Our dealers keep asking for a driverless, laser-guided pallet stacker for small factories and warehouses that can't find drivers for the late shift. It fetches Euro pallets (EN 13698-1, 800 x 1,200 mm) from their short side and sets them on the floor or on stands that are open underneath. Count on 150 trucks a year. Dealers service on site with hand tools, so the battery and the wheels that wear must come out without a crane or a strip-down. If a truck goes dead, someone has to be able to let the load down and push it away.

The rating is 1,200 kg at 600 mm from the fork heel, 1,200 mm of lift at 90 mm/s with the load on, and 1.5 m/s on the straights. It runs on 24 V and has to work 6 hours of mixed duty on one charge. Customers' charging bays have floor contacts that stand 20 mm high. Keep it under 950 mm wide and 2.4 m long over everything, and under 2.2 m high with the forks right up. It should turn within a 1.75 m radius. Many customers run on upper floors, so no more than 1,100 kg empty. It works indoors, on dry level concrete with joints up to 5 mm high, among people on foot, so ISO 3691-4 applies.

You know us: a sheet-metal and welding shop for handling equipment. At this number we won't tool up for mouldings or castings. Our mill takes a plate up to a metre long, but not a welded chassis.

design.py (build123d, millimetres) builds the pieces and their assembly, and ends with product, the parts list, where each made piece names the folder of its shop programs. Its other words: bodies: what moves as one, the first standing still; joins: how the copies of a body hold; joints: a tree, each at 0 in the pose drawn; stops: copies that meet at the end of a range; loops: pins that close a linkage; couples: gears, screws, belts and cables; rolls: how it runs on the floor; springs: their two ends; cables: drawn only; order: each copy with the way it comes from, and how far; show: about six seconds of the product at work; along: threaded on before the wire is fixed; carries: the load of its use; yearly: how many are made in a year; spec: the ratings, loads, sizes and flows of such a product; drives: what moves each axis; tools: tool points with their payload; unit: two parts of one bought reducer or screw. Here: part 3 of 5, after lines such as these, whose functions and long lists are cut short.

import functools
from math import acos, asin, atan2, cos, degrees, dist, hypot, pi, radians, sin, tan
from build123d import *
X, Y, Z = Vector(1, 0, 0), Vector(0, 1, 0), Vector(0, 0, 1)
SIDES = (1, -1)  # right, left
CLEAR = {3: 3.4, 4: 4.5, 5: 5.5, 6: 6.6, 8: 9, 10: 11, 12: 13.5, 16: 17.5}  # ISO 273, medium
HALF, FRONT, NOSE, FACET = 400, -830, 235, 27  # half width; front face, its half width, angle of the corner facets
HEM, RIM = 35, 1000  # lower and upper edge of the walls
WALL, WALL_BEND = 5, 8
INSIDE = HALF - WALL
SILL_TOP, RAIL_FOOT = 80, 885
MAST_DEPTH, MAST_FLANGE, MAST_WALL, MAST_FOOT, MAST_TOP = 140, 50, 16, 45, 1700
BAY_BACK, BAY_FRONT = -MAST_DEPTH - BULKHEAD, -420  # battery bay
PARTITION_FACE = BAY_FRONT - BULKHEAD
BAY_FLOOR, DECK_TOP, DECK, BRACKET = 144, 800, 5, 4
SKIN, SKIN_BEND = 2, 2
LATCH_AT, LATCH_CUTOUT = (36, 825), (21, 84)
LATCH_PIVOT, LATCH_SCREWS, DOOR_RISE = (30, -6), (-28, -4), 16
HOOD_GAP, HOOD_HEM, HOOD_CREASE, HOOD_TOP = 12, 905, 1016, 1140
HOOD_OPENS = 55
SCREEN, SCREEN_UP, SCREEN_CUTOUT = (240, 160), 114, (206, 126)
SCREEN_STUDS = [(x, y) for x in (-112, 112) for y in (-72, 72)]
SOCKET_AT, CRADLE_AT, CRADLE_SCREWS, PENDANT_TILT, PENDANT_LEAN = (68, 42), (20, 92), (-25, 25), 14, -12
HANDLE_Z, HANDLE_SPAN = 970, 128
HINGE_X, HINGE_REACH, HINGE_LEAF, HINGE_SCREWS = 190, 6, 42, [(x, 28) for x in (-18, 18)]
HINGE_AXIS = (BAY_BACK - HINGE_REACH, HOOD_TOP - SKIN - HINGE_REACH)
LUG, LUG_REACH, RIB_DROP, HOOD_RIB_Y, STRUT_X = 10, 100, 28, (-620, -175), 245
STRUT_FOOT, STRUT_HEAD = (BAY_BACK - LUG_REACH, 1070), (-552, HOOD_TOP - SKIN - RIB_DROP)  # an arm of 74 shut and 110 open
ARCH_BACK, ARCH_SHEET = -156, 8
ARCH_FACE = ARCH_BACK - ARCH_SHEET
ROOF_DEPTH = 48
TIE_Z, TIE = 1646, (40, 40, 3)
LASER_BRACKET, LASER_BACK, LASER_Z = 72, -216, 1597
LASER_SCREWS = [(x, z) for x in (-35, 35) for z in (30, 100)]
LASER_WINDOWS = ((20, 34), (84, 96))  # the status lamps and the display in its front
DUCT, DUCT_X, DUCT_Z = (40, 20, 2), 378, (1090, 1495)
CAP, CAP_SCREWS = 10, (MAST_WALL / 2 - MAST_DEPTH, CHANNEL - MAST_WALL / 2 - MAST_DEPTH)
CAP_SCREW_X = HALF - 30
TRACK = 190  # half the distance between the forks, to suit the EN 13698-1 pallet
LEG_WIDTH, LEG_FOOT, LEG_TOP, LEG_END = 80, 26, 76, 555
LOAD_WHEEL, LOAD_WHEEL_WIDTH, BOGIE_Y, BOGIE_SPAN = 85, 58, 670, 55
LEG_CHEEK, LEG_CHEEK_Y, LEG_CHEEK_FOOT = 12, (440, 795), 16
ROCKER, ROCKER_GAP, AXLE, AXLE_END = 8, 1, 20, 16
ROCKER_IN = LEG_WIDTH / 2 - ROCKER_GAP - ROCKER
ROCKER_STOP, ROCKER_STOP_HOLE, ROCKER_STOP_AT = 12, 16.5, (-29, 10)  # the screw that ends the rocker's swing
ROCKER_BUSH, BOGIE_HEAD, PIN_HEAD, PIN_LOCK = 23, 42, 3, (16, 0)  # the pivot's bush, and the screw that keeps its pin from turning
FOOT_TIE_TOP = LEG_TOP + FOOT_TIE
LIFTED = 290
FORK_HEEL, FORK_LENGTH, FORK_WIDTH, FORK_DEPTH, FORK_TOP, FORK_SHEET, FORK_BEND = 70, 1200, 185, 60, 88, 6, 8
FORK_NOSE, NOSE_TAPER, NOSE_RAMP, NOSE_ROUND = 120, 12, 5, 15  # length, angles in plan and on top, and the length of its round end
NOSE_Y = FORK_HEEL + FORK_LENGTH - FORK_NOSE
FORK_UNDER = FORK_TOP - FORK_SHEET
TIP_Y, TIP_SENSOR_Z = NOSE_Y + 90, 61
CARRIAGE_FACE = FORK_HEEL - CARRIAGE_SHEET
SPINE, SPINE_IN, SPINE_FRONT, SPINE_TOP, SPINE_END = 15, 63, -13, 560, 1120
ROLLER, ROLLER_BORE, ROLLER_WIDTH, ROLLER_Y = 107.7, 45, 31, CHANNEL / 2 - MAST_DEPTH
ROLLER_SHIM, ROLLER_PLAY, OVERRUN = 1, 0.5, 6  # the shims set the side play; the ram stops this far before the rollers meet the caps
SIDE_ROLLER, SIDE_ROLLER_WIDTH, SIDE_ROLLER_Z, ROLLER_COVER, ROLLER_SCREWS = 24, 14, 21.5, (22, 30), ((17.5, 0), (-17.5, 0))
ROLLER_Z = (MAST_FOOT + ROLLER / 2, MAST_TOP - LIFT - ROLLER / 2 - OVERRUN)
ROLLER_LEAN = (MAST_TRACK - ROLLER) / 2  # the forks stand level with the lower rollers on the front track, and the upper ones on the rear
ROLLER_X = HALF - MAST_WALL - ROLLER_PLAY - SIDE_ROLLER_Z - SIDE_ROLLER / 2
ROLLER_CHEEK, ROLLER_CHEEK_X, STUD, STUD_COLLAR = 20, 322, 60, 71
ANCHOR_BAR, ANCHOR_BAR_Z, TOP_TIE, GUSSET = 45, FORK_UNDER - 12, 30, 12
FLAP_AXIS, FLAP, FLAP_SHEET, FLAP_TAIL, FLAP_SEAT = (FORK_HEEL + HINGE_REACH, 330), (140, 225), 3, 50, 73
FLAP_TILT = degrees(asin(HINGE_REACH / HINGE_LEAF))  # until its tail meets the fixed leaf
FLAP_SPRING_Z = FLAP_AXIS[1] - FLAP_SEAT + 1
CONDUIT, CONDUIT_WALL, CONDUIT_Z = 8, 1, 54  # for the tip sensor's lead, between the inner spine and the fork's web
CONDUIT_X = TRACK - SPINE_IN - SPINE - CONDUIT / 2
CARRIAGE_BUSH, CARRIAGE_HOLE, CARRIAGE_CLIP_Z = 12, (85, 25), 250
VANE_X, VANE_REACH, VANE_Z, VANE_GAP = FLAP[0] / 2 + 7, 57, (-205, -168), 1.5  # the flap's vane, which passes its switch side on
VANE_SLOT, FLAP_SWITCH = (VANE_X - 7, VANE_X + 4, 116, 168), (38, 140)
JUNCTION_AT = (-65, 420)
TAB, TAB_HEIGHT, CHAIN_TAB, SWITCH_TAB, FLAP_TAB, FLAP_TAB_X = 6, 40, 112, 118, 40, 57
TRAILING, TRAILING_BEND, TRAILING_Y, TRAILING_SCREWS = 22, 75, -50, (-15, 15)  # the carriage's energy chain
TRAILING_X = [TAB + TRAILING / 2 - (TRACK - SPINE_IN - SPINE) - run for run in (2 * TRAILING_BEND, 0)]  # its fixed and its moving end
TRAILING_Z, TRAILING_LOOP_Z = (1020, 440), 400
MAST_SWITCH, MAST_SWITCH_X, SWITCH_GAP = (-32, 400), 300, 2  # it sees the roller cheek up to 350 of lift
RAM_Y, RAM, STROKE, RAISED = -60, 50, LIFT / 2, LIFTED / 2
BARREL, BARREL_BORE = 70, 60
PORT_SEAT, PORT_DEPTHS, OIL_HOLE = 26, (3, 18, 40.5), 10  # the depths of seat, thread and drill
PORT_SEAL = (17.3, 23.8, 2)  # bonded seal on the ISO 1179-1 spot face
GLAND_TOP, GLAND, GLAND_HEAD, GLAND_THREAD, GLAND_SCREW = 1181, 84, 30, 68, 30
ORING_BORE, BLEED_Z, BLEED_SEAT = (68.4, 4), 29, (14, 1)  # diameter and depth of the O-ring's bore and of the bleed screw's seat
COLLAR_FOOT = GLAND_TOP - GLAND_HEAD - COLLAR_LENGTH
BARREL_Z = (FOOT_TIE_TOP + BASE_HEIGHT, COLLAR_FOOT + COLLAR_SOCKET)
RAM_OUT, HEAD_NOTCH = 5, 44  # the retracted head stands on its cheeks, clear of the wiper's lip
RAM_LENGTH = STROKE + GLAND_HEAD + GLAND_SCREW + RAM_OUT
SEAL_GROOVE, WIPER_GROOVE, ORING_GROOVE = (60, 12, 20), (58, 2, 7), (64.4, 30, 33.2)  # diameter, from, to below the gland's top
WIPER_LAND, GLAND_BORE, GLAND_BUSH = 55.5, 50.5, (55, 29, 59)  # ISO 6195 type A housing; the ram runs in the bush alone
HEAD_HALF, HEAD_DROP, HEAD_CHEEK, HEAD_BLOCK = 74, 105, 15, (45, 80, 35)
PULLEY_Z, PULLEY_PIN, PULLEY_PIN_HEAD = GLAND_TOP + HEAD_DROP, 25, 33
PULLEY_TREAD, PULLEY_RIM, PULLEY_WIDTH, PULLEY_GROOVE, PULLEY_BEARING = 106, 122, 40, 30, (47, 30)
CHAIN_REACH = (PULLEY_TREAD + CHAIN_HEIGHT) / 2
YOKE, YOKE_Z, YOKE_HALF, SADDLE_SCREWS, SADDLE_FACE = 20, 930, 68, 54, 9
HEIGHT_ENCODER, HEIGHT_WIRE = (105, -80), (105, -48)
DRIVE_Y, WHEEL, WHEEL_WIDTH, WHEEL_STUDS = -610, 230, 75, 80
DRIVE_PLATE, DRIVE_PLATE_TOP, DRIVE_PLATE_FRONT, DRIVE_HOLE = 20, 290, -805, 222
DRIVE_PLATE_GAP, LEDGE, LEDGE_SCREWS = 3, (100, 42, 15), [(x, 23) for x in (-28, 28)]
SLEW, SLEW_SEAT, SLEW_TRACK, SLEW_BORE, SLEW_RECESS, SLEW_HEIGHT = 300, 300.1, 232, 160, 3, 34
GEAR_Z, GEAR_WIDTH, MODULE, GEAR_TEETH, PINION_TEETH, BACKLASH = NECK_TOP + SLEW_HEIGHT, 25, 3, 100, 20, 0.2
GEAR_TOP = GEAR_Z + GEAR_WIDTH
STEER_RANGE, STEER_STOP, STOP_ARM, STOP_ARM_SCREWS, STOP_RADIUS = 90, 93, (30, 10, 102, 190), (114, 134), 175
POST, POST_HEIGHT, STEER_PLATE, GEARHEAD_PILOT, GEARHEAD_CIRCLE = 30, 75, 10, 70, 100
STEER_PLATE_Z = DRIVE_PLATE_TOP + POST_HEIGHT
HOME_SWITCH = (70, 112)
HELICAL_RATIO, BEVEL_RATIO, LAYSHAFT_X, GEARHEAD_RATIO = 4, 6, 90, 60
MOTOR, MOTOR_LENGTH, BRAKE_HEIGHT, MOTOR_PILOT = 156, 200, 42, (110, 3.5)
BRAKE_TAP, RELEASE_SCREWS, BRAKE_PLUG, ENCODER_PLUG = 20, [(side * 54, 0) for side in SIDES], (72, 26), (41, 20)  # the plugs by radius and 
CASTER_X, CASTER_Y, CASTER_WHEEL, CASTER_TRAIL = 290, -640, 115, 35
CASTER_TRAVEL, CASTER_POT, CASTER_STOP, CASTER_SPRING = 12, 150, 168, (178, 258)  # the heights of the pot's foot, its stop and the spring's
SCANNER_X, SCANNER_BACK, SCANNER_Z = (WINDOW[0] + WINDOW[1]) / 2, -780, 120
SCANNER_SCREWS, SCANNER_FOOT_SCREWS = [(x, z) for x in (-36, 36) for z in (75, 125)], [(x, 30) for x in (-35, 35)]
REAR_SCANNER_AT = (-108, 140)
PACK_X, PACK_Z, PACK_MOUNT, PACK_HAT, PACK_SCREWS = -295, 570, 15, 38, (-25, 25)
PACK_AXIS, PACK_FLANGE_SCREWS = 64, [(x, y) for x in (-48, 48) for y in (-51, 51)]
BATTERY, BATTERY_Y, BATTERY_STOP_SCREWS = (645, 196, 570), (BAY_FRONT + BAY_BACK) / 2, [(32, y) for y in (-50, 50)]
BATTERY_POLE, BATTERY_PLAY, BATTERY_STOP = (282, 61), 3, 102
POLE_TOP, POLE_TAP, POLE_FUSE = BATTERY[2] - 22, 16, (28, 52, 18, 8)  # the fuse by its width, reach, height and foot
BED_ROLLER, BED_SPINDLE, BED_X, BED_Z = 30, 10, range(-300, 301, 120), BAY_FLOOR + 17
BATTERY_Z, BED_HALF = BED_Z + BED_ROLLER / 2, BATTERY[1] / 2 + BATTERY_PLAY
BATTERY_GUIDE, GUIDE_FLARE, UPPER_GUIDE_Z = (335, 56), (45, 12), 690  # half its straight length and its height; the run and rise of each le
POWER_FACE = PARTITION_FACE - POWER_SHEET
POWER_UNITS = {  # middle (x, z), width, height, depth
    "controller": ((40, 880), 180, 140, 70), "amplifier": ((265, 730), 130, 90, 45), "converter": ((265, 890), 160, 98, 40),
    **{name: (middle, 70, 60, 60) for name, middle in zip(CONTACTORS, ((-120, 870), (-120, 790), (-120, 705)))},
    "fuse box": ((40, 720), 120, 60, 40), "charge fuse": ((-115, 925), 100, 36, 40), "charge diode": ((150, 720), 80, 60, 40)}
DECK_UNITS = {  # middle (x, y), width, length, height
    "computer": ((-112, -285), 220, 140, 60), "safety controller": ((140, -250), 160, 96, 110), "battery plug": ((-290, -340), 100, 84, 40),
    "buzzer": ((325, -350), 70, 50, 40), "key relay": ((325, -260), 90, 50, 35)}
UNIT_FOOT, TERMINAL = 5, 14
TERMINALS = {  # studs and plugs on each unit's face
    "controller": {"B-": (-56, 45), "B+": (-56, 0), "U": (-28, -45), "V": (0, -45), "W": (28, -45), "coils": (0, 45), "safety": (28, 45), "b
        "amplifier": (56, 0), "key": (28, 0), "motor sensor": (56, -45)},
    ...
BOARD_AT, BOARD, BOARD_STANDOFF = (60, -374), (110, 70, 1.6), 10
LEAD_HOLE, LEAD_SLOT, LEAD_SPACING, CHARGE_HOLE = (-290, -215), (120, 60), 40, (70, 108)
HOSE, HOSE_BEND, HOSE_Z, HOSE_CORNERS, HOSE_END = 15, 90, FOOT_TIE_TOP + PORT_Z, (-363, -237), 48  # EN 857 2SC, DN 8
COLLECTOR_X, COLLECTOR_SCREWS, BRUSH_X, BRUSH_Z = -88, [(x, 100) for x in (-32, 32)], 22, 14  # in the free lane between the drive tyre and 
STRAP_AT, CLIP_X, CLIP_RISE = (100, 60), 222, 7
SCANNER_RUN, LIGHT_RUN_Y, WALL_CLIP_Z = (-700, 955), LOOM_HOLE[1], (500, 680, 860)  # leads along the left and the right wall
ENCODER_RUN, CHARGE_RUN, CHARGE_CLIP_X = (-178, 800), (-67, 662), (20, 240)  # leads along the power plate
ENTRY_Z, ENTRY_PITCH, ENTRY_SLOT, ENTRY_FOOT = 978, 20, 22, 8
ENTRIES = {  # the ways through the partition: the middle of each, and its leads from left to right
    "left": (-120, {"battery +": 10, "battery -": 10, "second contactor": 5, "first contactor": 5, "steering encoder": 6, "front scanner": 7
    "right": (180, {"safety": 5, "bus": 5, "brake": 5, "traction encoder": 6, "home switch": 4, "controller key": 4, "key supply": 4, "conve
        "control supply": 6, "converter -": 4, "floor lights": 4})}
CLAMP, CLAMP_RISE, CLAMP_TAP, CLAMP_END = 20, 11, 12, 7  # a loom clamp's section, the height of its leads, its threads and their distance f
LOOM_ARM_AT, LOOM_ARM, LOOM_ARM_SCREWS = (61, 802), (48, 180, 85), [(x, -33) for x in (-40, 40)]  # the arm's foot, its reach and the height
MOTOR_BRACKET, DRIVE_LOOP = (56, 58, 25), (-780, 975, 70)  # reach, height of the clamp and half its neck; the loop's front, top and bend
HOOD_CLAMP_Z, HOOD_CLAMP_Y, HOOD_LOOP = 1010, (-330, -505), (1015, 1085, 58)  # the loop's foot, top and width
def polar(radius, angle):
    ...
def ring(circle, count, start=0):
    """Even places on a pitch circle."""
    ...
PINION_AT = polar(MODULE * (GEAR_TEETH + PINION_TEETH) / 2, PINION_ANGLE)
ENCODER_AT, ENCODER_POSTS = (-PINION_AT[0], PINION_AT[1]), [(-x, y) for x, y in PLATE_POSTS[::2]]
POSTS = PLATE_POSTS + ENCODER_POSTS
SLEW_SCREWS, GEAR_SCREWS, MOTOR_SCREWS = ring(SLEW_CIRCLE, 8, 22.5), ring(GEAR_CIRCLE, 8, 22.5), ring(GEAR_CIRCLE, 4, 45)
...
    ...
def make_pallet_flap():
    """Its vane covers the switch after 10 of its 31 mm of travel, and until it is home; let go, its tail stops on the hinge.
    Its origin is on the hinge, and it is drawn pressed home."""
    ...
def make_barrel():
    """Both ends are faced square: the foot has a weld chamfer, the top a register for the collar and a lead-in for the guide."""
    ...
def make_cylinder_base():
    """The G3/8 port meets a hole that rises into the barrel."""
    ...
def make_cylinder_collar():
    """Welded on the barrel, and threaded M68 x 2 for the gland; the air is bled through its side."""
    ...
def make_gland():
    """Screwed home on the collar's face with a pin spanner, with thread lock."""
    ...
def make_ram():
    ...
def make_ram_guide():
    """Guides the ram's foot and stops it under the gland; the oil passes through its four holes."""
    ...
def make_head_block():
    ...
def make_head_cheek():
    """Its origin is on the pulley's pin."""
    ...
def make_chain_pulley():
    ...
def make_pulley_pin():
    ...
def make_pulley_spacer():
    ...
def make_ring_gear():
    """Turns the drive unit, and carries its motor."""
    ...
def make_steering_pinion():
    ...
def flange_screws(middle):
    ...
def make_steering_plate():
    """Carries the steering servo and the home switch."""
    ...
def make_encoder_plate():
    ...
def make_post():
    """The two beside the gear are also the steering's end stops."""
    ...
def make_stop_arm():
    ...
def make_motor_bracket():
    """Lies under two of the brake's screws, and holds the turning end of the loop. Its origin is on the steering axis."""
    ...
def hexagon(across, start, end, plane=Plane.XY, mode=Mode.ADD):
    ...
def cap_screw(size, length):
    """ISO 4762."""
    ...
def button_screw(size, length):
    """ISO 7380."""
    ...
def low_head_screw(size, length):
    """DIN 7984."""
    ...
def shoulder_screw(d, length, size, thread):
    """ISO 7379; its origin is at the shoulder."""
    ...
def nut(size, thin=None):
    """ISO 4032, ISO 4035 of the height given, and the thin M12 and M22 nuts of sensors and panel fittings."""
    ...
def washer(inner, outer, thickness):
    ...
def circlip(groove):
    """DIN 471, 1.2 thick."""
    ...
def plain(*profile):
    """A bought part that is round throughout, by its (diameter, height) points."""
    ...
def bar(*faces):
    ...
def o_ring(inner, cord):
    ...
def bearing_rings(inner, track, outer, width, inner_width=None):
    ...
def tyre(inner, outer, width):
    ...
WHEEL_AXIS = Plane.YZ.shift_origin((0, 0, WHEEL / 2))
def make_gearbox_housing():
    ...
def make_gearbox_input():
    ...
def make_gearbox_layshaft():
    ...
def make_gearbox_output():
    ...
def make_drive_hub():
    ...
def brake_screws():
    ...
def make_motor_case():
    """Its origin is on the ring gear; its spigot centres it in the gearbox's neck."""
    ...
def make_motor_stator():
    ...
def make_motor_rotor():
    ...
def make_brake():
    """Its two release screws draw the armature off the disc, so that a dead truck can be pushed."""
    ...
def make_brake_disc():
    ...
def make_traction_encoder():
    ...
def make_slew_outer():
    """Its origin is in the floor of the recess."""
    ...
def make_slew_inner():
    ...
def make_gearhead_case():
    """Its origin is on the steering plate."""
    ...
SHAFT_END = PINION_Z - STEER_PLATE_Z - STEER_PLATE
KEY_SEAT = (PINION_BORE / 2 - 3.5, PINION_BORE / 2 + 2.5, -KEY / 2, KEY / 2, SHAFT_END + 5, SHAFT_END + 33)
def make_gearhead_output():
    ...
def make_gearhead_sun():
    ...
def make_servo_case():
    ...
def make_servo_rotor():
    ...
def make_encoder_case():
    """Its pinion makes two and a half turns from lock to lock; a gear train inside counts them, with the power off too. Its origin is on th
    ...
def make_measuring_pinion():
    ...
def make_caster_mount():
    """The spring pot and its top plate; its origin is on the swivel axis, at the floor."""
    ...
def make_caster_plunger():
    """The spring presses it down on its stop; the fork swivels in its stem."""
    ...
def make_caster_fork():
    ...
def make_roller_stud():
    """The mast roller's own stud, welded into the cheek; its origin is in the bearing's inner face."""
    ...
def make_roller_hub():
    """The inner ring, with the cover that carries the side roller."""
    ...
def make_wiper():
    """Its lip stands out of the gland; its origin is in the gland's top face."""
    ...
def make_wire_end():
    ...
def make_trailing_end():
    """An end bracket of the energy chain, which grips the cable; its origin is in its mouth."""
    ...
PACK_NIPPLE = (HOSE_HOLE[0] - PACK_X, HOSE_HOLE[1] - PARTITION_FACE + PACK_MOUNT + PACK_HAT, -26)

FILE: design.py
def pack_flange(side):
    with BuildSketch(Plane.XY.offset(side * 45)) as flange:
        RectangleRounded(114, 120, 8)
        holes(CLEAR[6], PACK_FLANGE_SCREWS)
    extrude(flange.sketch, side * 6, dir=Z)


def make_pack_tank():
    with BuildPart() as tank:
        pack_flange(-1)
        turned([(0, -255), (104, -255), (116, -245), (116, -51), (0, -51)])
        bore(108, -246, -45)
    return tank.part


def make_pack_motor():
    with BuildPart() as motor:
        pack_flange(1)
        turned([(0, 51), (114, 51), (114, 215), (100, 228), (0, 228)])
        for side in SIDES:
            boss(12, 228, 244, (side * 25, -20))
    return motor.part


def make_height_encoder():
    wire = (0, HEIGHT_WIRE[1] - HEIGHT_ENCODER[1])
    with BuildPart() as encoder:
        with BuildSketch():
            RectangleRounded(100, 80, 4)
            holes(CLEAR[6], [(x - HEIGHT_ENCODER[0], 0) for x, _ in height_encoder_screws()])
        extrude(amount=5)
        block(-32, 32, -40, 40, 5, 85)
        boss(14, 85, 100, wire)
        boss(14, 85, 97, (0, -25))
    return encoder.part


# ---------------------------------------------------------------- bought fittings of door and hood

def hinge_leaf(middle):
    """One leaf of a 60 mm butt hinge about x; it bears on z = HINGE_REACH."""
    with BuildPart() as leaf:
        block(-30, 30, 7, HINGE_LEAF, 0, HINGE_REACH)
        for start, end in [(-14.9, 14.9)] if middle else [(-30, -15), (15, 30)]:
            boss(2 * HINGE_REACH - 0.6, start, end, plane=Plane.YZ)
            block(start, end, 1, 7, HINGE_REACH - 4, HINGE_REACH - 0.8)
        boss(6.1 if middle else 6, -15, 15, plane=Plane.YZ, mode=Mode.SUBTRACT if middle else Mode.ADD)
        for place in HINGE_SCREWS:
            bore(5, 0, HINGE_REACH, place)
    return leaf.part


def swung(point, angle):
    """Where a (y, z) point of the hood lies when it is opened so far."""
    y, z = point[0] - HINGE_AXIS[0], point[1] - HINGE_AXIS[1]
    y, z = polar(hypot(y, z), degrees(atan2(z, y)) - angle)
    return HINGE_AXIS[0] + y, HINGE_AXIS[1] + z


STRUT_LENGTH = dist(STRUT_FOOT, STRUT_HEAD)
STRUT_STROKE = dist(STRUT_FOOT, swung(STRUT_HEAD, HOOD_OPENS)) - STRUT_LENGTH


def strut_eye(z):
    boss(20, -12.4, 12.4, (0, z), Plane.YZ)
    bore(10.05, -13, 13, (0, z), Plane.YZ)


def make_strut_tube():
    end = 60 + STRUT_STROKE
    with BuildPart() as tube:
        turned([(0, 7), (12, 7), (12, 22), (22, 24), (22, end + 20), (10.1, end + 20), (10.1, end), (18.1, end), (18.1, 30), (0, 30)])
        strut_eye(0)
    return tube.part


def make_strut_rod():
    with BuildPart() as rod:
        turned([(0, 48), (18, 48), (18, 60), (10, 60), (10, STRUT_LENGTH - 7), (0, STRUT_LENGTH - 7)])
        strut_eye(STRUT_LENGTH)
    return rod.part


def make_door_latch():
    """The housing of a flush lever latch; its origin is in the door's face."""
    half = LATCH_CUTOUT[1] / 2 - 0.3
    with BuildPart() as latch:
        with BuildSketch():
            RectangleRounded(27, 93, 4)
        extrude(amount=3)
        with BuildSketch(Plane.YZ):
            Polygon((1 - half, 0), (6 - half, -22), (half - 1, -22), (half - 1, 0), align=None)
        extrude(amount=LATCH_CUTOUT[0] / 2 - 0.3, both=True)
        block(-8.1, 8.1, -38, 40, -2, 3, Mode.SUBTRACT)
        block(-8.1, 8.1, 16, half, -22, -2, Mode.SUBTRACT)
        boss(4, -9, 9, LATCH_PIVOT, Plane.YZ)
        for y in LATCH_SCREWS:
            bore(5, -22, -12, (0, y))
    return latch.part


def make_latch_lever():
    """Its pawl draws the door onto the rail, and keeps it down on its hooks."""
    (y, z), rail = LATCH_PIVOT, RAIL_FOOT - LATCH_AT[1]
    with BuildPart() as lever:
        block(-8, 8, -26, y + 1, 0.5, 3.5)
        block(-8, 8, y - 6, y + 1, z, 0.5)
        boss(12, -8, 8, LATCH_PIVOT, Plane.YZ)
        block(-8, 8, y, rail + 14, -12, -SKIN - WALL)
        block(-8, 8, rail - 10, rail - 1, -SKIN - WALL, -SKIN - 1)
        bore(4.1, -8, 8, LATCH_PIVOT, Plane.YZ)
    return lever.part


def make_latch_bracket():
    """Clamps the latch in the door."""
    with BuildPart() as bracket:
        block(-15, 15, -40, 8, -25, -SKIN)
        block(-11, 11, -40, 8, -22, 0, Mode.SUBTRACT)
        for y in LATCH_SCREWS:
            bore(CLEAR[5], -25, -22, (0, y))
    return bracket.part


def panel_fitting(*head):
    """A round control on an M22 stem; its origin is in the panel's face."""
    return plain((0, -14), (22, -14), (22, 0), *head)


def make_key_switch():
    with BuildPart() as switch:
        add(panel_fitting((30, 0), (30, 10), (24, 12), (24, 18), (0, 18)))
        block(-1.2, 1.2, -5, 5, 18, 26)
        boss(24, -1.5, 1.5, (0, 36), Plane.YZ)
    return switch.part


def make_contact_block():
    with BuildPart() as contacts:
        block(-15, 15, -19, 19, -42, -SKIN)
        bore(22, -16, 0)
    return contacts.part


def make_lamp():
    """Oval amber lens."""
    with BuildPart() as lamp:
        for f, z in ((1, 0), (0.97, 9), (0.85, 19), (0.6, 28), (0.25, 33)):
            with BuildSketch(Plane.XY.offset(z)):
                Ellipse(50 * f, 33 * f)
        loft()
        boss(22, -14, 0)
    return lamp.part


def make_pendant_socket():
    with BuildPart() as socket:
        add(panel_fitting((40, 0), (40, 4), (30, 5), (30, 20), (26, 22), (26, 62), (20, 66), (0, 66)))
        boss(20, 0, 34, (0, 50), Plane.XZ)
    return socket.part


def make_lock_body():
    return plain((12.1, -9), (22, -9), (22, 0), (34, 0), (32, 6), (16.1, 6), (16.1, 0), (12.1, 0))


CAM_Z = -HOOD_GAP - 1


def make_lock_barrel():
    with BuildPart() as barrel:
        turned([(0, CAM_Z), (16, CAM_Z), (16, -9.1), (12, -9.1), (12, 0.1), (16, 0.1), (16, 7), (0, 7)])
        block(-4, 4, -4, 4, CAM_Z - 2.8, CAM_Z)
        block(-1, 1, -5, 5, 2, 7, Mode.SUBTRACT)
        bore(5, CAM_Z - 3, CAM_Z + 8)
    return barrel.part


def make_lock_cam():
    """A hook straight under the axis, so that the hood's pull doesn't turn it."""
    with BuildPart() as cam:
        with BuildSketch(Plane.XY.offset(CAM_Z)):
            Polygon((0, 8), (-16, 0), (-16, -28), (7, -28), (7, -22), (4, -20), (-7, -20), (-7, -8), (0, -8), align=None)
            Circle(8)
            Rectangle(8.05, 8.05, mode=Mode.SUBTRACT)
        extrude(amount=3, dir=-Z)
    return cam.part


def make_handle():
    with BuildPart() as handle:
        with BuildSketch(Plane.YZ):
            with Locations((0, 36)):
                RectangleRounded(22, 16, 6)
        extrude(amount=HANDLE_SPAN / 2 + 14, both=True)
        for side in SIDES:
            boss(15, 0, 30, (side * HANDLE_SPAN / 2, 0))
            bore(6, 0, 14, (side * HANDLE_SPAN / 2, 0))
    return handle.part


def make_screen_case():
    with BuildPart() as case:
        with BuildSketch():
            RectangleRounded(*SCREEN, 6)
        extrude(amount=5)
        chamfer(case.edges().group_by(Axis.Z)[-1], 2)
        with BuildSketch():
            RectangleRounded(SCREEN_CUTOUT[0] - 2, SCREEN_CUTOUT[1] - 2, 3)
        extrude(amount=-38)
        block(-80, 80, -46, 50, 3, 5, Mode.SUBTRACT)
        for place in SCREEN_STUDS:
            boss(4, -10, 0, place)
    return case.part


PENDANT = Pos(0, -88, 12) * Rot(X=PENDANT_TILT)  # the foot of its back, on the cradle


def make_cradle():
    """The pendant stands on its ledge, between two cheeks."""
    y, z = polar(135, PENDANT_TILT)
    with BuildPart() as cradle:
        with BuildSketch(Plane.YZ):
            Polygon((-68, 0), (y - 88, 0), (y - 88, z + 12), (-68, 12 + 20 * tan(radians(PENDANT_TILT))), align=None)
        extrude(amount=22, both=True)
        with Locations(PENDANT):
            block(-33.5, 33.5, -3, 70, -3, 0)
            block(-33.5, 33.5, -3, 0, 0, 7)
            for side in SIDES:
                block(side * 30.5, side * 33.5, -3, 70, 0, 12)
        for up in CRADLE_SCREWS:
            bore(5, 0, 12, (0, up))
    return cradle.part


def pendant_outline(inset):
    shape = outline(both_sides([(29 - inset, 70), (30 - inset, 96), (44 - inset, 118), (44 - inset, 158), (25 - inset / 2, 178 - inset)]))
    return shape.fillet_2d(16, shape.vertices().filter_by(lambda v: v.Y > 90))


def make_pendant_grip():
    """The dark grip, which runs on as the back and the rim of the keypad."""
    with BuildPart() as grip:
        with BuildSketch():
            panel(-30, 30, 0, 70, 10)
        extrude(amount=32)
        fillet(grip.edges().group_by(Axis.Z)[-1], 7)
        extrude(pendant_outline(0), 26, dir=Z)
        boss(16, 0, 22, (0, 16), Plane.XZ)
        bore(30.1, 0, 5, (0, 55))
        with BuildSketch(Plane.XY.offset(32)):
            with Locations((0, 54)):
                SlotOverall(30, 9)  # the window of its lamps
        extrude(amount=-2, mode=Mode.SUBTRACT)
    return grip.part


def make_pendant_head():
    with BuildPart() as head:
        extrude(Pos(Z=26) * pendant_outline(3), 6, dir=Z)
        fillet(head.edges().group_by(Axis.Z)[-1].filter_by(lambda e: e.center().Y > 71), 3)
    return head.part


# ---------------------------------------------------------------- bought sensors and electrics

def sensor_body(width, depth, radius, start, end):
    """A housing with a square back on y = 0 and a rounded front."""
    section = outline(both_sides([(width / 2, 0), (width / 2, -depth)]))
    extrude(Pos(Z=start) * section.fillet_2d(radius, section.vertices().group_by(Axis.Y)[0]), end - start, dir=Z)


def make_laser_body():
    with BuildPart() as body:
        sensor_body(115, 118, 42, 0, 128)
        for place in LASER_SCREWS:
            bore(6, 0, 12, place, Plane.XZ)
        for side in SIDES:
            block(side * 8, side * 40, -78, -62, -20, 0)
        for z0, z1 in LASER_WINDOWS:
            block(-15, 15, -118, -116.5, z0, z1, Mode.SUBTRACT)
    return body.part


def make_laser_head():
    with BuildPart() as head:
        sensor_body(115, 118, 42, 128, 137)
        turned([(0, 137), (108, 137), (84, 156), (72, 214), (62, 222), (0, 222)], Plane.XY.shift_origin((0, -59, 0)))
    return head.part


def make_scanner_body():
    with BuildPart() as body:
        sensor_body(102, 106, 40, 58, 146)
        block(-22, 22, -107, -103, 84, 116, Mode.SUBTRACT)
        for side in SIDES:
            block(side * 46, side * 51, -44, -14, 76, 112, Mode.SUBTRACT)  # clamping pockets
        for place in SCANNER_SCREWS:
            bore(5, 0, 10, place, Plane.XZ)
    return body.part


def make_scanner_window():
    return plain((0, 0), (94, 0), (94, 8), (90, 10), (74, 50), (90, 52), (90, 58), (0, 58))


def make_scanner_plug():
    with BuildPart() as plug:
        sensor_body(102, 106, 40, 146, 164)
        boss(14, 164, 168, (0, -14))
    return plug.part


def make_proximity_switch():
    """M12 x 1 barrel; its origin is in its sensing face."""
    return plain((0, 0), (12, 0), (12, 40), (10, 40), (10, 50), (0, 50))


def grommet(hole, sheet, cable):
    return plain((cable, -3), (hole, -3), (hole + 3, -1.5), (hole + 3, 0), (hole, 0), (hole, sheet), (hole + 3, sheet), (hole + 3, sheet + 1.5), (hole, sheet + 3),
        (cable, sheet + 3))


def make_deck_grommet():
    """Shuts the deck's slot round the battery's leads, against its gas; its origin is in the deck's top face."""
    with BuildPart() as seal:
        for grow, top, foot in ((0, 0, -DECK), (2, 3, 0), (2, -DECK, -DECK - 3)):
            with BuildSketch(Plane.XY.offset(top)):
                SlotOverall(*(size + grow for size in LEAD_SLOT))
                holes(10, both_sides([(LEAD_SPACING / 2, 0)]))
            extrude(amount=foot - top)
    return seal.part


def make_standoff():
    with BuildPart() as standoff:
        hexagon(5.5, 0, BOARD_STANDOFF)
        boss(3, -5, 0)
        bore(3, 3, BOARD_STANDOFF)
    return standoff.part


def make_cable_clip():
    """Its origin is on its adhesive foot; the lead runs along z."""
    with BuildPart() as clip:
        block(-10, 10, -2, 0, -10, 10)
        boss(12, -5, 5, (0, -CLIP_RISE))
        bore(8, -5, 5, (0, -CLIP_RISE))
    return clip.part


def cable_entry(name):
    """A split frame whose rubber inserts grip each lead, clear of the slot's edges; its origin is on the partition."""
    (middle, leads), screws = ENTRIES[name], entry_screws(name)
    with BuildPart() as entry:
        with BuildSketch(Plane.XZ):
            RectangleRounded(screws[0][0] - screws[1][0] + 14, ENTRY_SLOT + 12, 4)
            holes(CLEAR[5], [(x - middle, 0) for x, _ in screws])
        extrude(amount=-ENTRY_FOOT)
        with BuildSketch(Plane.XZ):
            RectangleRounded(len(leads) * ENTRY_PITCH + 6, ENTRY_SLOT + 12, 2)
        extrude(amount=-17)
        for x, d in entry_ways(name).values():
            bore(d, -17, 0, (x - middle, 0), Plane.XZ)
    return entry.part

def loom_clamp(loom, length):
    """A split strain-relief block with a rubber insert for each lead. Its origin is in its foot, and the leads run along y."""
    with BuildPart() as clamp:
        with BuildSketch():
            RectangleRounded(length, CLAMP, 3)
        extrude(amount=CLAMP)
        for x, d in loom.values():
            bore(d, -CLAMP, CLAMP, (x, CLAMP_RISE), Plane.XZ)
        for x in clamp_screws(length):
            bore(5, 0, CLAMP_TAP, (x, 0))
    return clamp.part


def make_junction_box():
    with BuildPart() as box:
        with BuildSketch():
            RectangleRounded(30, 90, 5)
            holes(CLEAR[5], [(x - JUNCTION_AT[0], z - JUNCTION_AT[1]) for x, z in junction_screws()])
        extrude(amount=UNIT_FOOT)
        block(-28, 28, -28, 28, 0, 28)
    return box.part


def control_unit(name, ribs=0):
    """A housed unit on a foot with four holes, with its studs and plugs; z points away from the plate."""
    _, width, length, height = {**POWER_UNITS, **DECK_UNITS}[name]
    with BuildPart() as unit:
        with BuildSketch():
            RectangleRounded(width, length, 4)
            holes(CLEAR[5], unit_screws((0, 0), width, length, height))
        extrude(amount=UNIT_FOOT)
        with BuildSketch():
            RectangleRounded(width - 28, length, 5)
        extrude(amount=height)
        if ribs:
            with BuildSketch(Plane.XY.offset(height)):
                with GridLocations((width - 44) / ribs, 1, ribs, 1):
                    Rectangle(4, length - 84 if length > 120 else 16)
            extrude(amount=-6, mode=Mode.SUBTRACT)
        with BuildSketch(Plane.XY.offset(height - 8)):
            with Locations(*TERMINALS[name].values()):
                Circle(6.5)
        extrude(amount=TERMINAL + 8)
    return unit.part


def make_battery_tray():
    width, depth, height = BATTERY
    with BuildPart() as tray:
        block(-width / 2, width / 2, -depth / 2, depth / 2, 0, height)
        block(4 - width / 2, width / 2 - 4, 4 - depth / 2, depth / 2 - 4, 4, height, Mode.SUBTRACT)
        bore(24, -width, width, (0, height - 22), Plane.YZ)
    return tray.part


def make_battery_cells():
    """Twelve 2 V cells of 158 x 61 in three rows, with their relief valves and links; they are sealed, and take no water."""
    width, depth, height = BATTERY
    top = height - 40
    with BuildPart() as cells:
        block(4 - width / 2, width / 2 - 4, 4 - depth / 2, depth / 2 - 4, 4, top)
        with BuildSketch(Plane.XY.offset(top)):
            with GridLocations(158, 61, 4, 3):
                Circle(16)
            with GridLocations(158, 61, 3, 3):
                SlotCenterToCenter(68, 24)
            with Locations(*((side * BATTERY_POLE[0], side * BATTERY_POLE[1]) for side in SIDES)):
                Circle(12)
            with Locations(*((side * BATTERY_POLE[0], -side * BATTERY_POLE[1] / 2) for side in SIDES)):
                SlotCenterToCenter(61, 24, rotation=90)
        extrude(amount=POLE_TOP - top)
        bore(10, POLE_TOP - POLE_TAP, POLE_TOP, (-BATTERY_POLE[0], -BATTERY_POLE[1]))
    return cells.part


def make_main_fuse():
    """Bolted on the plus pole, below the tray's rim, so that no lead is ahead of it; its origin is on the pole."""
    width, reach, height, foot = POLE_FUSE
    with BuildPart() as fuse:
        with BuildSketch():
            panel(-width / 2, width / 2, -width / 2, reach, 5)
            holes(CLEAR[10], [(0, 0)])
        extrude(amount=height)
        bore(20, foot, height)
    return fuse.part


def make_bed_spindle():
    """Its collars keep the roller's tube between the guides."""
    end = [(BED_SPINDLE, BED_HALF - 4), (16, BED_HALF - 4), (16, BED_HALF - 0.3), (BED_SPINDLE, BED_HALF - 0.3), (BED_SPINDLE, BED_HALF + WALL + 3), (0, BED_HALF + WALL + 3)]
    return plain(*((d, -z) for d, z in reversed(end)), *end)


def make_bed_roller():
    end = [(BED_ROLLER - 3, BED_HALF - 16), (BED_SPINDLE + 0.1, BED_HALF - 16), (BED_SPINDLE + 0.1, BED_HALF - 4.1), (BED_ROLLER, BED_HALF - 4.1)]
    return plain(*((d, -z) for d, z in reversed(end)), *end)


def make_collector():
    """Two sprung brushes, which a charging plate 20 high presses in by 6. The truck enters its bay body first, and the forks never reach the plate.
    Its origin is on the partition, at the floor."""
    with BuildPart() as collector:
        block(-45, 45, 0, 8, 40, 112)
        block(-45, 45, 8, 90, 40, 80)
        for side in SIDES:
            with BuildSketch(Plane.YZ.offset(side * BRUSH_X)):
                Polygon((10, 40), (10, BRUSH_Z + 10), (28, BRUSH_Z), (70, BRUSH_Z), (88, BRUSH_Z + 10), (88, 40), align=None)
            extrude(amount=10, both=True)
        for place in COLLECTOR_SCREWS:
            bore(CLEAR[6], -8, 0, place, Plane.XZ)
    return collector.part


def make_antistatic_strap():
    with BuildPart() as strap:
        block(-14, 14, 0, 3, 0, STRAP_AT[1] + 14)
        bore(CLEAR[6], -3, 0, (0, STRAP_AT[1]), Plane.XZ)
    return strap.part


# ---------------------------------------------------------------- places

ACROSS = Location(Plane.YZ)  # a round piece's z along x
DRIVE, CARRIAGE, HEAD = Pos(0, DRIVE_Y), Pos(Z=LIFTED), Pos(0, RAM_Y, PULLEY_Z + RAISED)
CYLINDER, MOTOR_PLACE = Pos(0, RAM_Y), Pos(0, DRIVE_Y, GEAR_TOP)
BRAKE_PLACE = MOTOR_PLACE * Pos(Z=MOTOR_LENGTH)
GEARHEAD, ENCODER = [DRIVE * Pos(*middle, STEER_PLATE_Z + STEER_PLATE) for middle in (PINION_AT, ENCODER_AT)]
PINION_TURN, SERVO = Rot(Z=180 / PINION_TEETH), GEARHEAD * Pos(Z=100) * Rot(Z=45)
CASTERS = [Pos(side * CASTER_X, CASTER_Y) for side in SIDES]
BOGIES = [Pos(side * TRACK, BOGIE_Y, LOAD_WHEEL / 2) for side in SIDES]
BOGIE_PINS = [bogie * Location(Plane((side * (LEG_WIDTH / 2 + LEG_CHEEK), 0, 0), Y, -side * X)) for side, bogie in zip(SIDES, BOGIES)]
LOAD_WHEELS = [bogie * Pos(Y=y) * ACROSS for bogie in BOGIES for y in (-BOGIE_SPAN, BOGIE_SPAN)]
WHEEL_BEARINGS = [wheel * Pos(Z=z) for wheel in LOAD_WHEELS for z in (-LOAD_WHEEL_WIDTH / 2, LOAD_WHEEL_WIDTH / 2 - 14)]
UPRIGHTS = [Pos(side * HALF, ROLLER_Y) * Rot(Z=90 * side) for side in SIDES]
ROLLERS = [CARRIAGE * Location(Plane((side * ROLLER_X, ROLLER_Y - way * ROLLER_LEAN, z), Y, side * X)) for side in SIDES for way, z in zip(SIDES, ROLLER_Z)]
FLAP_PLACE = CARRIAGE * Pos(0, *FLAP_AXIS) * Rot(X=FLAP_TILT)
FLAP_GAP = HINGE_REACH + HINGE_REACH / cos(radians(FLAP_TILT)) + (FLAP_AXIS[1] - FLAP_SPRING_Z - 7) * tan(radians(FLAP_TILT))
CHAIN_ENDS = (Pos(0, RAM_Y - CHAIN_REACH, YOKE_Z + YOKE), CARRIAGE * Pos(0, RAM_Y + CHAIN_REACH, ANCHOR_BAR_Z + ANCHOR_BAR))
ANCHOR_SEATS = list(zip(CHAIN_ENDS, (YOKE, ANCHOR_BAR)))
HINGES = [Pos(side * HINGE_X, *HINGE_AXIS) for side in SIDES]
STRUT = Pos(STRUT_X - 12.5, *STRUT_FOOT) * Rot(X=degrees(atan2(STRUT_FOOT[0] - STRUT_HEAD[0], STRUT_HEAD[1] - STRUT_FOOT[1])))
LATCHES = [Location(facet(side, SKIN)) * Pos(side * LATCH_AT[0], LATCH_AT[1]) for side in SIDES]
FITTINGS = hood_fittings()
LOCK, UNDER_HOOD = FITTINGS["lock"][0], Pos(Z=-SKIN) * Rot(X=180)
SCREEN_PLACE = Location(hood_plane("front")) * Pos(0, SCREEN_UP)
CRADLE = cradle_place()
HANDLE = Location(hood_plane("front skirt")) * Pos(0, HANDLE_Z - HOOD_HEM)
LASER, SCANNER = Pos(0, LASER_BACK, LASER_Z), Pos(SCANNER_X, SCANNER_BACK, SCANNER_Z)
SCANNERS = (SCANNER, Pos(REAR_SCANNER_AT[0], -MAST_DEPTH, REAR_SCANNER_AT[1]) * Rot(Z=180))  # the rear one looks under the raised forks
PACK_FOOT = Pos(PACK_X, PARTITION_FACE - PACK_MOUNT, PACK_Z)
PACK = PACK_FOOT * Pos(Y=-PACK_HAT)
UNITS = {**{name: Location(Plane.XZ.offset(-POWER_FACE)) * Pos(*unit[0]) for name, unit in POWER_UNITS.items()}, **{name: Pos(*unit[0], DECK_TOP) for name, unit in DECK_UNITS.items()}}
JUNCTION = CARRIAGE * Location(Plane.XZ.offset(-CARRIAGE_FACE)) * Pos(*JUNCTION_AT)
TRAILING_ENDS = [place * Pos(x, TRAILING_Y, z) for place, x, z in zip((Location(), CARRIAGE), TRAILING_X, TRAILING_Z)]
SWITCH_FACE = facing((ROLLER_CHEEK_X - SWITCH_GAP, *MAST_SWITCH), -X)
PALLET_SWITCH = CARRIAGE * facing((VANE_X - FLAP_SHEET - VANE_GAP, *FLAP_SWITCH), -X)
PORT_PLACE = CYLINDER * facing((0, PORT_DEPTHS[0] - BARREL / 2, HOSE_Z), -Y)
VALVE = PORT_PLACE * Pos(Z=PORT_SEAL[2])
HOSE_ENDS = (VALVE * Pos(Z=38), PACK * facing(PACK_NIPPLE, -Z))
BED = [Pos(x, BATTERY_Y, BED_Z) * Rot(X=90) for x in BED_X]
BLEED = CYLINDER * facing((GLAND / 2 - BLEED_SEAT[1], 0, COLLAR_FOOT + BLEED_Z), X)
PLUS_POLE = Pos(-BATTERY_POLE[0], BATTERY_Y - BATTERY_POLE[1], BATTERY_Z + POLE_TOP)
BRAKE_TOP, LOOM_ARM_PLACE = BRAKE_PLACE * Pos(Z=BRAKE_HEIGHT), Pos(LOOM_ARM_AT[0], POWER_FACE, LOOM_ARM_AT[1])
DRIVE_CLAMPS = (LOOM_ARM_PLACE * Pos(0, -LOOM_ARM[1], LOOM_ARM[2]) * Rot(X=-90), BRAKE_TOP * Pos(0, -MOTOR_BRACKET[0], MOTOR_BRACKET[1]) * Rot(X=90))
HOOD_CLAMPS = (Pos(0, BAY_BACK, HOOD_CLAMP_Z) * Rot(X=90), *(Pos(0, y, HOOD_TOP) * UNDER_HOOD for y in HOOD_CLAMP_Y))
WALL_CLIPS = [*(Pos(INSIDE, LIGHT_RUN_Y, z) * Rot(Z=-90) for z in WALL_CLIP_Z), *(Pos(-INSIDE, SCANNER_RUN[0], z) * Rot(Z=90) for z in WALL_CLIP_Z[::2]),
              Pos(-INSIDE, SCANNER_RUN[0] + 160, SCANNER_RUN[1]) * Rot(Z=90) * Rot(Y=90)]
PLATE_CLIPS = [Pos(ENCODER_RUN[0], POWER_FACE, ENCODER_RUN[1]), *(Pos(x, POWER_FACE, CHARGE_RUN[1]) * Rot(Y=90) for x in CHARGE_CLIP_X)]


def at(place, x=0, y=0, z=0):
    """A point of a placed piece, in the product's frame."""
    return (place * Pos(x, y, z)).position


if __name__ == "__main__":
    def each(piece, places):
        return [place * piece for place in places]

    roller_outer = bearing_rings(ROLLER_BORE, STUD_COLLAR + 1, ROLLER, ROLLER_WIDTH)[1]
    sheave_inner, sheave_outer = bearing_rings(PULLEY_PIN, 33, *PULLEY_BEARING)
    outer_leaf, middle_leaf, proximity_switch = hinge_leaf(False), hinge_leaf(True), make_proximity_switch()
    push_button, strut_pin = panel_fitting((30, 0), (30, 9), (23, 10), (23, 12), (0, 13)), shoulder_screw(10, 25, 8, 13)
    assembly = Compound(children=[
        Pos(0, -MAST_DEPTH) * make_mast_bulkhead(),  # Mast bulkhead-1
        *each(make_leg(), [Pos(side * TRACK, 0, LEG_FOOT) for side in SIDES]),  # Leg
        *each(make_leg_cheek(), [bogie * Pos(side * (LEG_WIDTH + LEG_CHEEK) / 2) for bogie in BOGIES for side in SIDES]),  # Leg cheek
        Pos(Z=LEG_TOP) * make_foot_tie(),  # Foot tie-1
        *each(make_rib(), [Pos(side * TRACK, -MAST_DEPTH, FOOT_TIE_TOP) for side in SIDES]),  # Rib
        CYLINDER * Pos(Z=YOKE_Z) * make_yoke(),  # Yoke-1
        *each(make_upright(), [upright * Pos(Z=MAST_FOOT) for upright in UPRIGHTS]),  # Mast upright
        *each(make_mast_foot(), [upright * Pos(Z=MAST_FOOT - CAP) for upright in UPRIGHTS]),  # Mast foot
        *each(make_cable_duct(), [Pos(side * DUCT_X, -MAST_DEPTH - DUCT[1] / 2, DUCT_Z[0]) for side in SIDES]),  # Cable duct
        Pos(Z=BAY_FLOOR) * make_bay_floor(),  # Bay floor-1
        Pos(Z=DECK_TOP) * make_deck(),  # Deck-1
        Pos(0, BAY_FRONT) * make_partition(),  # Partition-1
        *each(make_drive_ledge(), ledge_places()),  # Drive ledge
        DRIVE * Pos(Z=DRIVE_PLATE_TOP) * make_drive_plate(),  # Drive plate-1
        *each(cap_screw(10, 35), [DRIVE * Pos(*p, DRIVE_PLATE_TOP + LEDGE[2]) for p in ledge_screws()]),  # Drive plate screw
        Location() * make_right_wall(),  # Right wall-1
        Location() * make_left_wall(),  # Left wall-1
        Pos(Z=HEM) * make_sill(),  # Sill-1
        Pos(Z=RAIL_FOOT) * make_front_rail(),  # Front rail-1
        Pos(STRUT_X, *STRUT_FOOT) * Rot(X=-90) * make_strut_lug(),  # Strut lug-1
        *each(make_battery_guide(), [Pos(0, BATTERY_Y + side * BED_HALF, BAY_FLOOR) * Rot(Z=90 - 90 * side) for side in SIDES]),  # Battery guide
        *each(make_upper_guide(), [Pos(0, BAY_BACK, UPPER_GUIDE_Z) * Rot(Z=180), Pos(0, BAY_FRONT, UPPER_GUIDE_Z)]),  # Upper battery guide
        *each(make_chain_tab(), [end * Pos(-(TRAILING + TAB) / 2, 0, TAB_HEIGHT / 2) * Rot(Z=turn) * Pos(Y=-MAST_DEPTH - TRAILING_Y) for end, turn in zip(TRAILING_ENDS, (0, 180))]),  # Chain tab
        Pos(MAST_SWITCH_X + TAB / 2, -MAST_DEPTH, MAST_SWITCH[1]) * make_switch_tab(),  # Switch tab-1

        Pos(0, ARCH_BACK) * make_arch_plate(),  # Arch plate-1
        Pos(HALF) * make_right_ear(),  # Right ear-1
        Pos(-HALF) * make_left_ear(),  # Left ear-1
        LASER * make_laser_bracket(),  # Laser bracket-1
        *each(make_arch_roof(), [Pos(0, ARCH_FACE - ROOF_DEPTH / 2) * Rot(Z=90 - 90 * side) for side in SIDES]),  # Arch roof
        *each(make_arch_tie(), [Pos(x, ARCH_FACE - TIE[0] / 2, TIE_Z) for x in (LASER_BRACKET, -HALF)]),  # Arch tie
        *each(make_mast_cap(), [upright * Pos(Z=MAST_TOP) for upright in UPRIGHTS]),  # Mast cap
        *each(cap_screw(8, 25), [Pos(side * CAP_SCREW_X, y, MAST_TOP + CAP) for side in SIDES for y in CAP_SCREWS]),  # Mast cap screw
        LASER * make_laser_body(),  # Navigation laser-1
        LASER * make_laser_head(),  # Navigation laser window-1
        *each(cap_screw(6, 16), [LASER * facing((x, WALL, z), Y) for x, z in LASER_SCREWS]),  # Laser screw

        *each(make_rocker(), [bogie * Pos(side * (ROCKER_IN + ROCKER / 2)) for bogie in BOGIES for side in SIDES]),  # Rocker
        *each(washer(AXLE, ROCKER_BUSH + 0.04, ROCKER), [bogie * facing((side * ROCKER_IN, 0, 0), side * X) for bogie in BOGIES for side in SIDES]),  # Rocker bush
        *each(make_wheel_axle(), LOAD_WHEELS),  # Wheel axle
        *each(plain((46.98, -29), (62, -29), (62, 29), (46.98, 29), (46.98, 15), (41, 15), (41, -15), (46.98, -15)), LOAD_WHEELS),  # Load wheel hub
        *each(tyre(62, LOAD_WHEEL, LOAD_WHEEL_WIDTH), LOAD_WHEELS),  # Load wheel tyre
        *each(washer(AXLE, 28.6, 14), WHEEL_BEARINGS),  # Wheel bearing inner ring
        *each(washer(29.2, 47, 14), WHEEL_BEARINGS),  # Wheel bearing outer ring
        *each(washer(AXLE + 0.1, 28, 1.5), [wheel * Pos(Z=z) for wheel in LOAD_WHEELS for z in (-LOAD_WHEEL_WIDTH / 2 - 1.5, LOAD_WHEEL_WIDTH / 2)]),  # Wheel shim
        *each(make_bogie_pin(), BOGIE_PINS),  # Bogie pin
        *each(button_screw(5, 12), [pin * facing((*PIN_LOCK, -PIN_HEAD), -Z) for pin in BOGIE_PINS]),  # Pin lock screw
        *each(washer(AXLE + 0.1, 28, 1), [bogie * facing((-side * (LEG_WIDTH / 2 + LEG_CHEEK), 0, 0), -side * X) for side, bogie in zip(SIDES, BOGIES)]),  # Bogie shim
        *each(circlip(19), [bogie * facing((side * (LEG_WIDTH / 2 + LEG_CHEEK - BOGIE_GRIP - 0.15), 0, 0), -side * X) for side, bogie in zip(SIDES, BOGIES)]),  # Bogie circlip
        *each(low_head_screw(ROCKER_STOP, 20), [bogie * facing((side * (LEG_WIDTH / 2 + LEG_CHEEK), *ROCKER_STOP_AT), side * X) for side, bogie in zip(SIDES, BOGIES)]),  # Rocker stop screw
        *each(make_caster_mount(), CASTERS),  # Caster mount
        *each(make_caster_plunger(), CASTERS),  # Caster plunger
        *each(washer(43, 57, CASTER_SPRING[1] - CASTER_SPRING[0]), [caster * Pos(Z=CASTER_SPRING[0]) for caster in CASTERS]),  # Caster spring
        *each(make_caster_fork(), CASTERS),  # Caster fork
        *each(tyre(20.1, CASTER_WHEEL, 55), [caster * Pos(0, CASTER_TRAIL, CASTER_WHEEL / 2) * ACROSS for caster in CASTERS]),  # Caster wheel
        *each(cap_screw(10, 30), [DRIVE * Pos(*p, DRIVE_PLATE_TOP) for p in caster_screws()]),  # Caster screw

        DRIVE * Pos(Z=DRIVE_PLATE_TOP - SLEW_RECESS) * make_slew_outer(),  # Slewing bearing outer ring-1
        DRIVE * Pos(Z=DRIVE_PLATE_TOP - SLEW_RECESS) * make_slew_inner(),  # Slewing bearing inner ring-1
        *each(cap_screw(10, 35), [DRIVE * Pos(*p, DRIVE_PLATE_TOP - SLEW_RECESS + SLEW_HEIGHT - 12) for p in SLEW_SCREWS]),  # Slewing bearing screw
        DRIVE * make_gearbox_housing(),  # Gearbox housing-1
        DRIVE * make_gearbox_input(),  # Gearbox input pinion-1
        DRIVE * Pos(LAYSHAFT_X) * make_gearbox_layshaft(),  # Gearbox layshaft-1
        DRIVE * make_gearbox_output(),  # Gearbox output shaft-1
        DRIVE * Location(WHEEL_AXIS) * make_drive_hub(),  # Drive wheel hub-1
        DRIVE * Location(WHEEL_AXIS) * tyre(190, WHEEL, WHEEL_WIDTH),  # Drive tyre-1
        *each(cap_screw(10, 25), [DRIVE * Location(WHEEL_AXIS) * Pos(*p, 2) * Rot(X=180) for p in ring(WHEEL_STUDS, 5, 90)]),  # Wheel bolt
        DRIVE * Pos(Z=GEAR_Z) * make_ring_gear(),  # Ring gear-1
        *each(cap_screw(10, 80), [MOTOR_PLACE * Pos(*p) for p in GEAR_SCREWS]),  # Ring gear screw
        MOTOR_PLACE * make_stop_arm(),  # Stop arm-1
        *each(cap_screw(8, 25), [MOTOR_PLACE * Pos(0, -r, STOP_ARM[1]) for r in STOP_ARM_SCREWS]),  # Stop arm screw
        MOTOR_PLACE * make_motor_case(),  # Traction motor case-1
        MOTOR_PLACE * make_motor_stator(),  # Traction stator-1
        MOTOR_PLACE * make_motor_rotor(),  # Traction rotor-1
        *each(cap_screw(8, 25), [MOTOR_PLACE * Pos(*p, 12) for p in MOTOR_SCREWS]),  # Motor screw
        BRAKE_PLACE * make_brake_disc(),  # Brake disc-1
        BRAKE_PLACE * make_brake(),  # Traction brake-1
        *each(cap_screw(6, 30), [BRAKE_TOP * Pos(*p, 2) for p in RELEASE_SCREWS]),  # Brake hand release
        BRAKE_TOP * make_motor_bracket(),  # Motor bracket-1
        *each(cap_screw(6, 60), [BRAKE_TOP * Pos(*p, BRACKET * (k > 0)) for k, p in enumerate(brake_screws())]),  # Brake screw
        BRAKE_TOP * make_traction_encoder(),  # Traction encoder-1
        *each(cap_screw(4, 10), [BRAKE_PLACE * Pos(side * 36, 0, BRAKE_HEIGHT + 3) for side in SIDES]),  # Encoder screw
        *each(make_post(), [DRIVE * Pos(*p, DRIVE_PLATE_TOP) for p in POSTS]),  # Post
        DRIVE * Pos(Z=STEER_PLATE_Z) * make_steering_plate(),  # Steering plate-1
        DRIVE * Pos(Z=STEER_PLATE_Z) * make_encoder_plate(),  # Encoder plate-1
        *each(cap_screw(10, 100), [DRIVE * Pos(*p, STEER_PLATE_Z + STEER_PLATE) for p in POSTS]),  # Post screw
        ENCODER * make_encoder_case(),  # Steering encoder-1
        ENCODER * PINION_TURN * make_measuring_pinion(),  # Measuring pinion-1
        *each(cap_screw(6, 16), [ENCODER * Pos(*p, 6) for p in flange_screws((0, 0))]),  # Steering encoder screw
        GEARHEAD * make_gearhead_case(),  # Steering gearhead case-1
        GEARHEAD * PINION_TURN * make_gearhead_output(),  # Steering gearhead output-1
        GEARHEAD * Rot(Z=45) * make_gearhead_sun(),  # Steering gearhead sun-1
        *each(cap_screw(6, 20), [DRIVE * Pos(*p, STEER_PLATE_Z + STEER_PLATE + 10) for p in flange_screws(PINION_AT)]),  # Gearhead screw
        GEARHEAD * PINION_TURN * bar(*KEY_SEAT),  # Pinion key-1
        GEARHEAD * PINION_TURN * Pos(Z=SHAFT_END) * make_steering_pinion(),  # Steering pinion-1
        GEARHEAD * Pos(Z=SHAFT_END - 3) * washer(CLEAR[6], 28, 3),  # Pinion washer-1
        GEARHEAD * facing((0, 0, SHAFT_END - 3), -Z) * cap_screw(6, 16),  # Pinion screw-1
        SERVO * make_servo_case(),  # Steering servo case-1
        SERVO * make_servo_rotor(),  # Steering servo rotor-1
        *each(cap_screw(5, 16), [SERVO * Pos(*p, 7) for p in ring(70, 4, 45)]),  # Servo screw
        DRIVE * Pos(*HOME_SWITCH, GEAR_TOP + 2) * proximity_switch,  # Steering home switch-1

        CARRIAGE * make_carriage_plate(),  # Carriage plate-1
        *each(make_fork_spine(), [CARRIAGE * Pos(side * TRACK + way * (SPINE_IN + SPINE / 2)) for side in SIDES for way in SIDES]),  # Fork spine
        *each(make_fork(), [CARRIAGE * Pos(side * TRACK, FORK_HEEL, FORK_TOP) for side in SIDES]),  # Fork
        *each(make_fork_nose(), [CARRIAGE * Pos(side * TRACK, NOSE_Y, FORK_UNDER) * Rot(X=-NOSE_RAMP) for side in SIDES]),  # Fork nose
        *each(make_tip_plate(), [CARRIAGE * Pos(side * TRACK, TIP_Y, TIP_SENSOR_Z) for side in SIDES]),  # Tip plate
        *each(make_conduit(), [CARRIAGE * Pos(side * CONDUIT_X, CARRIAGE_FACE, CONDUIT_Z) for side in SIDES]),  # Fork conduit
        CARRIAGE * Pos(Z=ANCHOR_BAR_Z) * make_anchor_bar(),  # Anchor bar-1
        *each(make_cheek_gusset(), [CARRIAGE * Pos(side * (ROLLER_CHEEK_X + TRACK + SPINE_IN + SPINE) / 2, 0, FORK_UNDER) for side in SIDES]),  # Cheek gusset
        *each(make_roller_cheek(), [CARRIAGE * Pos(side * (ROLLER_CHEEK_X + ROLLER_CHEEK / 2)) for side in SIDES]),  # Roller cheek
        CARRIAGE * Pos(Z=SPINE_TOP) * make_top_tie(),  # Top tie-1
        *each(make_roller_stud(), ROLLERS),  # Roller stud
        *each(washer(ROLLER_BORE + 0.2, 55, ROLLER_SHIM), [roller * Pos(Z=-ROLLER_SHIM) for roller in ROLLERS]),  # Roller shim
        *each(make_roller_hub(), ROLLERS),  # Mast roller inner ring
        *each(washer(8.05, SIDE_ROLLER, SIDE_ROLLER_WIDTH), [roller * facing((-SIDE_ROLLER_WIDTH / 2, 0, SIDE_ROLLER_Z), X) for roller in ROLLERS]),  # Side roller
        *each(cap_screw(5, 16), [roller * Pos(*p, ROLLER_COVER[1] - 5) for roller in ROLLERS for p in ROLLER_SCREWS]),  # Roller screw
        *each(roller_outer, ROLLERS),  # Mast roller outer ring
        *each(proximity_switch, [CARRIAGE * facing((side * TRACK, TIP_Y + 20, TIP_SENSOR_Z), -Y) for side in SIDES]),  # Fork tip sensor

        CARRIAGE * Pos(FLAP_TAB_X, CARRIAGE_FACE, FLAP_SWITCH[1]) * Rot(Z=180) * make_flap_tab(),  # Flap tab-1
        PALLET_SWITCH * proximity_switch,  # Pallet switch-1
        SWITCH_FACE * proximity_switch,  # Mast switch-1
        *each(nut(12), [*(CARRIAGE * facing((side * TRACK, TIP_Y, TIP_SENSOR_Z), Y) for side in SIDES), CARRIAGE * facing((FLAP_TAB_X - TAB / 2, *FLAP_SWITCH), -X), DRIVE * Pos(*HOME_SWITCH, STEER_PLATE_Z + STEER_PLATE), facing((MAST_SWITCH_X, *MAST_SWITCH), -X)]),  # Sensor nut
        CARRIAGE * Pos(0, *FLAP_AXIS) * Rot(X=90) * outer_leaf,  # Flap hinge fixed leaf-1
        FLAP_PLACE * Rot(X=-90) * middle_leaf,  # Flap hinge moving leaf-1
        *each(button_screw(5, 14), [CARRIAGE * facing((x, CARRIAGE_FACE, FLAP_AXIS[1] + z), -Y) for x, z in HINGE_SCREWS]),  # Flap hinge screw
        FLAP_PLACE * make_pallet_flap(),  # Pallet flap-1
        *each(button_screw(5, 8), [FLAP_PLACE * facing((x, HINGE_REACH + FLAP_SHEET, -z), Y) for x, z in [*HINGE_SCREWS, (0, FLAP_SEAT)]]),  # Flap screw
        FLAP_PLACE * facing((0, HINGE_REACH, -FLAP_SEAT), -Y) * nut(5),  # Spring seat nut-1
        CARRIAGE * facing((0, FORK_HEEL, FLAP_SPRING_Z), Y) * washer(11.6, 14, FLAP_GAP),  # Flap spring-1
        CARRIAGE * facing((0, FORK_HEEL, FLAP_SPRING_Z), Y) * cap_screw(6, 8),  # Spring seat screw-1
        JUNCTION * make_junction_box(),  # Junction box-1
        *each(cap_screw(5, 12), [CARRIAGE * facing((x, CARRIAGE_FACE - UNIT_FOOT, z), -Y) for x, z in junction_screws()]),  # Junction box screw
        *each(grommet(CARRIAGE_BUSH, ANCHOR_BAR, 5), [CARRIAGE * Pos(*p, ANCHOR_BAR_Z) for p in both_sides([CARRIAGE_HOLE])]),  # Carriage grommet
        *each(make_cable_clip(), [CARRIAGE * Pos(side * CARRIAGE_HOLE[0], CARRIAGE_FACE, CARRIAGE_CLIP_Z) for side in SIDES]),  # Carriage clip
        *each(make_trailing_end(), TRAILING_ENDS),  # Energy chain end
        *each(cap_screw(5, 30), [end * facing((TRAILING / 2, y, TAB_HEIGHT / 2), X) for end in TRAILING_ENDS for y in TRAILING_SCREWS]),  # Energy chain screw
        CARRIAGE * Pos(*HEIGHT_WIRE, SPINE_TOP) * make_wire_end(),  # Height wire end-1

        CYLINDER * Pos(Z=BARREL_Z[0]) * make_barrel(),  # Cylinder barrel-1
        CYLINDER * Pos(Z=FOOT_TIE_TOP) * make_cylinder_base(),  # Cylinder base-1
        CYLINDER * Pos(Z=COLLAR_FOOT) * make_cylinder_collar(),  # Cylinder collar-1
        BLEED * washer(6.1, 10, 1),  # Bleed seal-1
        BLEED * Pos(Z=1) * cap_screw(6, 10),  # Bleed screw-1
        CYLINDER * Pos(Z=GLAND_TOP) * make_gland(),  # Gland-1
        CYLINDER * Pos(Z=GLAND_TOP - SEAL_GROOVE[2] + 0.4) * washer(RAM - 0.6, SEAL_GROOVE[0] + 0.6, 7.2),  # Rod seal-1
        CYLINDER * Pos(Z=GLAND_TOP) * make_wiper(),  # Wiper-1
        CYLINDER * Pos(Z=GLAND_TOP - GLAND_BUSH[2]) * washer(RAM + 0.04, GLAND_BUSH[0] + 0.04, GLAND_BUSH[2] - GLAND_BUSH[1]),  # Gland bush-1
        CYLINDER * Pos(Z=GLAND_TOP - sum(ORING_GROOVE[1:]) / 2) * o_ring(64, 2.5),  # Gland O-ring-1
        CYLINDER * Pos(Z=GLAND_TOP + RAM_OUT + RAISED) * make_ram(),  # Ram-1
        CYLINDER * Pos(Z=GLAND_TOP + RAM_OUT + RAISED - RAM_LENGTH) * make_ram_guide(),  # Ram guide-1
        HEAD * Pos(Z=RAM_OUT - HEAD_DROP) * make_head_block(),  # Head block-1
        *each(make_head_cheek(), [HEAD * Pos(side * (HEAD_BLOCK[0] + HEAD_CHEEK) / 2) for side in SIDES]),  # Head cheek
        HEAD * ACROSS * make_chain_pulley(),  # Chain pulley-1
        HEAD * ACROSS * Pos(Z=-PULLEY_BEARING[1] / 2) * sheave_inner,  # Pulley bearing inner ring-1
        HEAD * ACROSS * Pos(Z=-PULLEY_BEARING[1] / 2) * sheave_outer,  # Pulley bearing outer ring-1
        *each(make_pulley_spacer(), [HEAD * facing((side * PULLEY_BEARING[1] / 2, 0, 0), side * X) for side in SIDES]),  # Pulley spacer
        HEAD * facing((HEAD_BLOCK[0] / 2 + HEAD_CHEEK, 0, 0), -X) * make_pulley_pin(),  # Pulley pin-1
        HEAD * facing((HEAD_BLOCK[0] / 2 + HEAD_CHEEK - HEAD_GRIP - 0.15, 0, 0), -X) * circlip(23.9),  # Pulley circlip-1
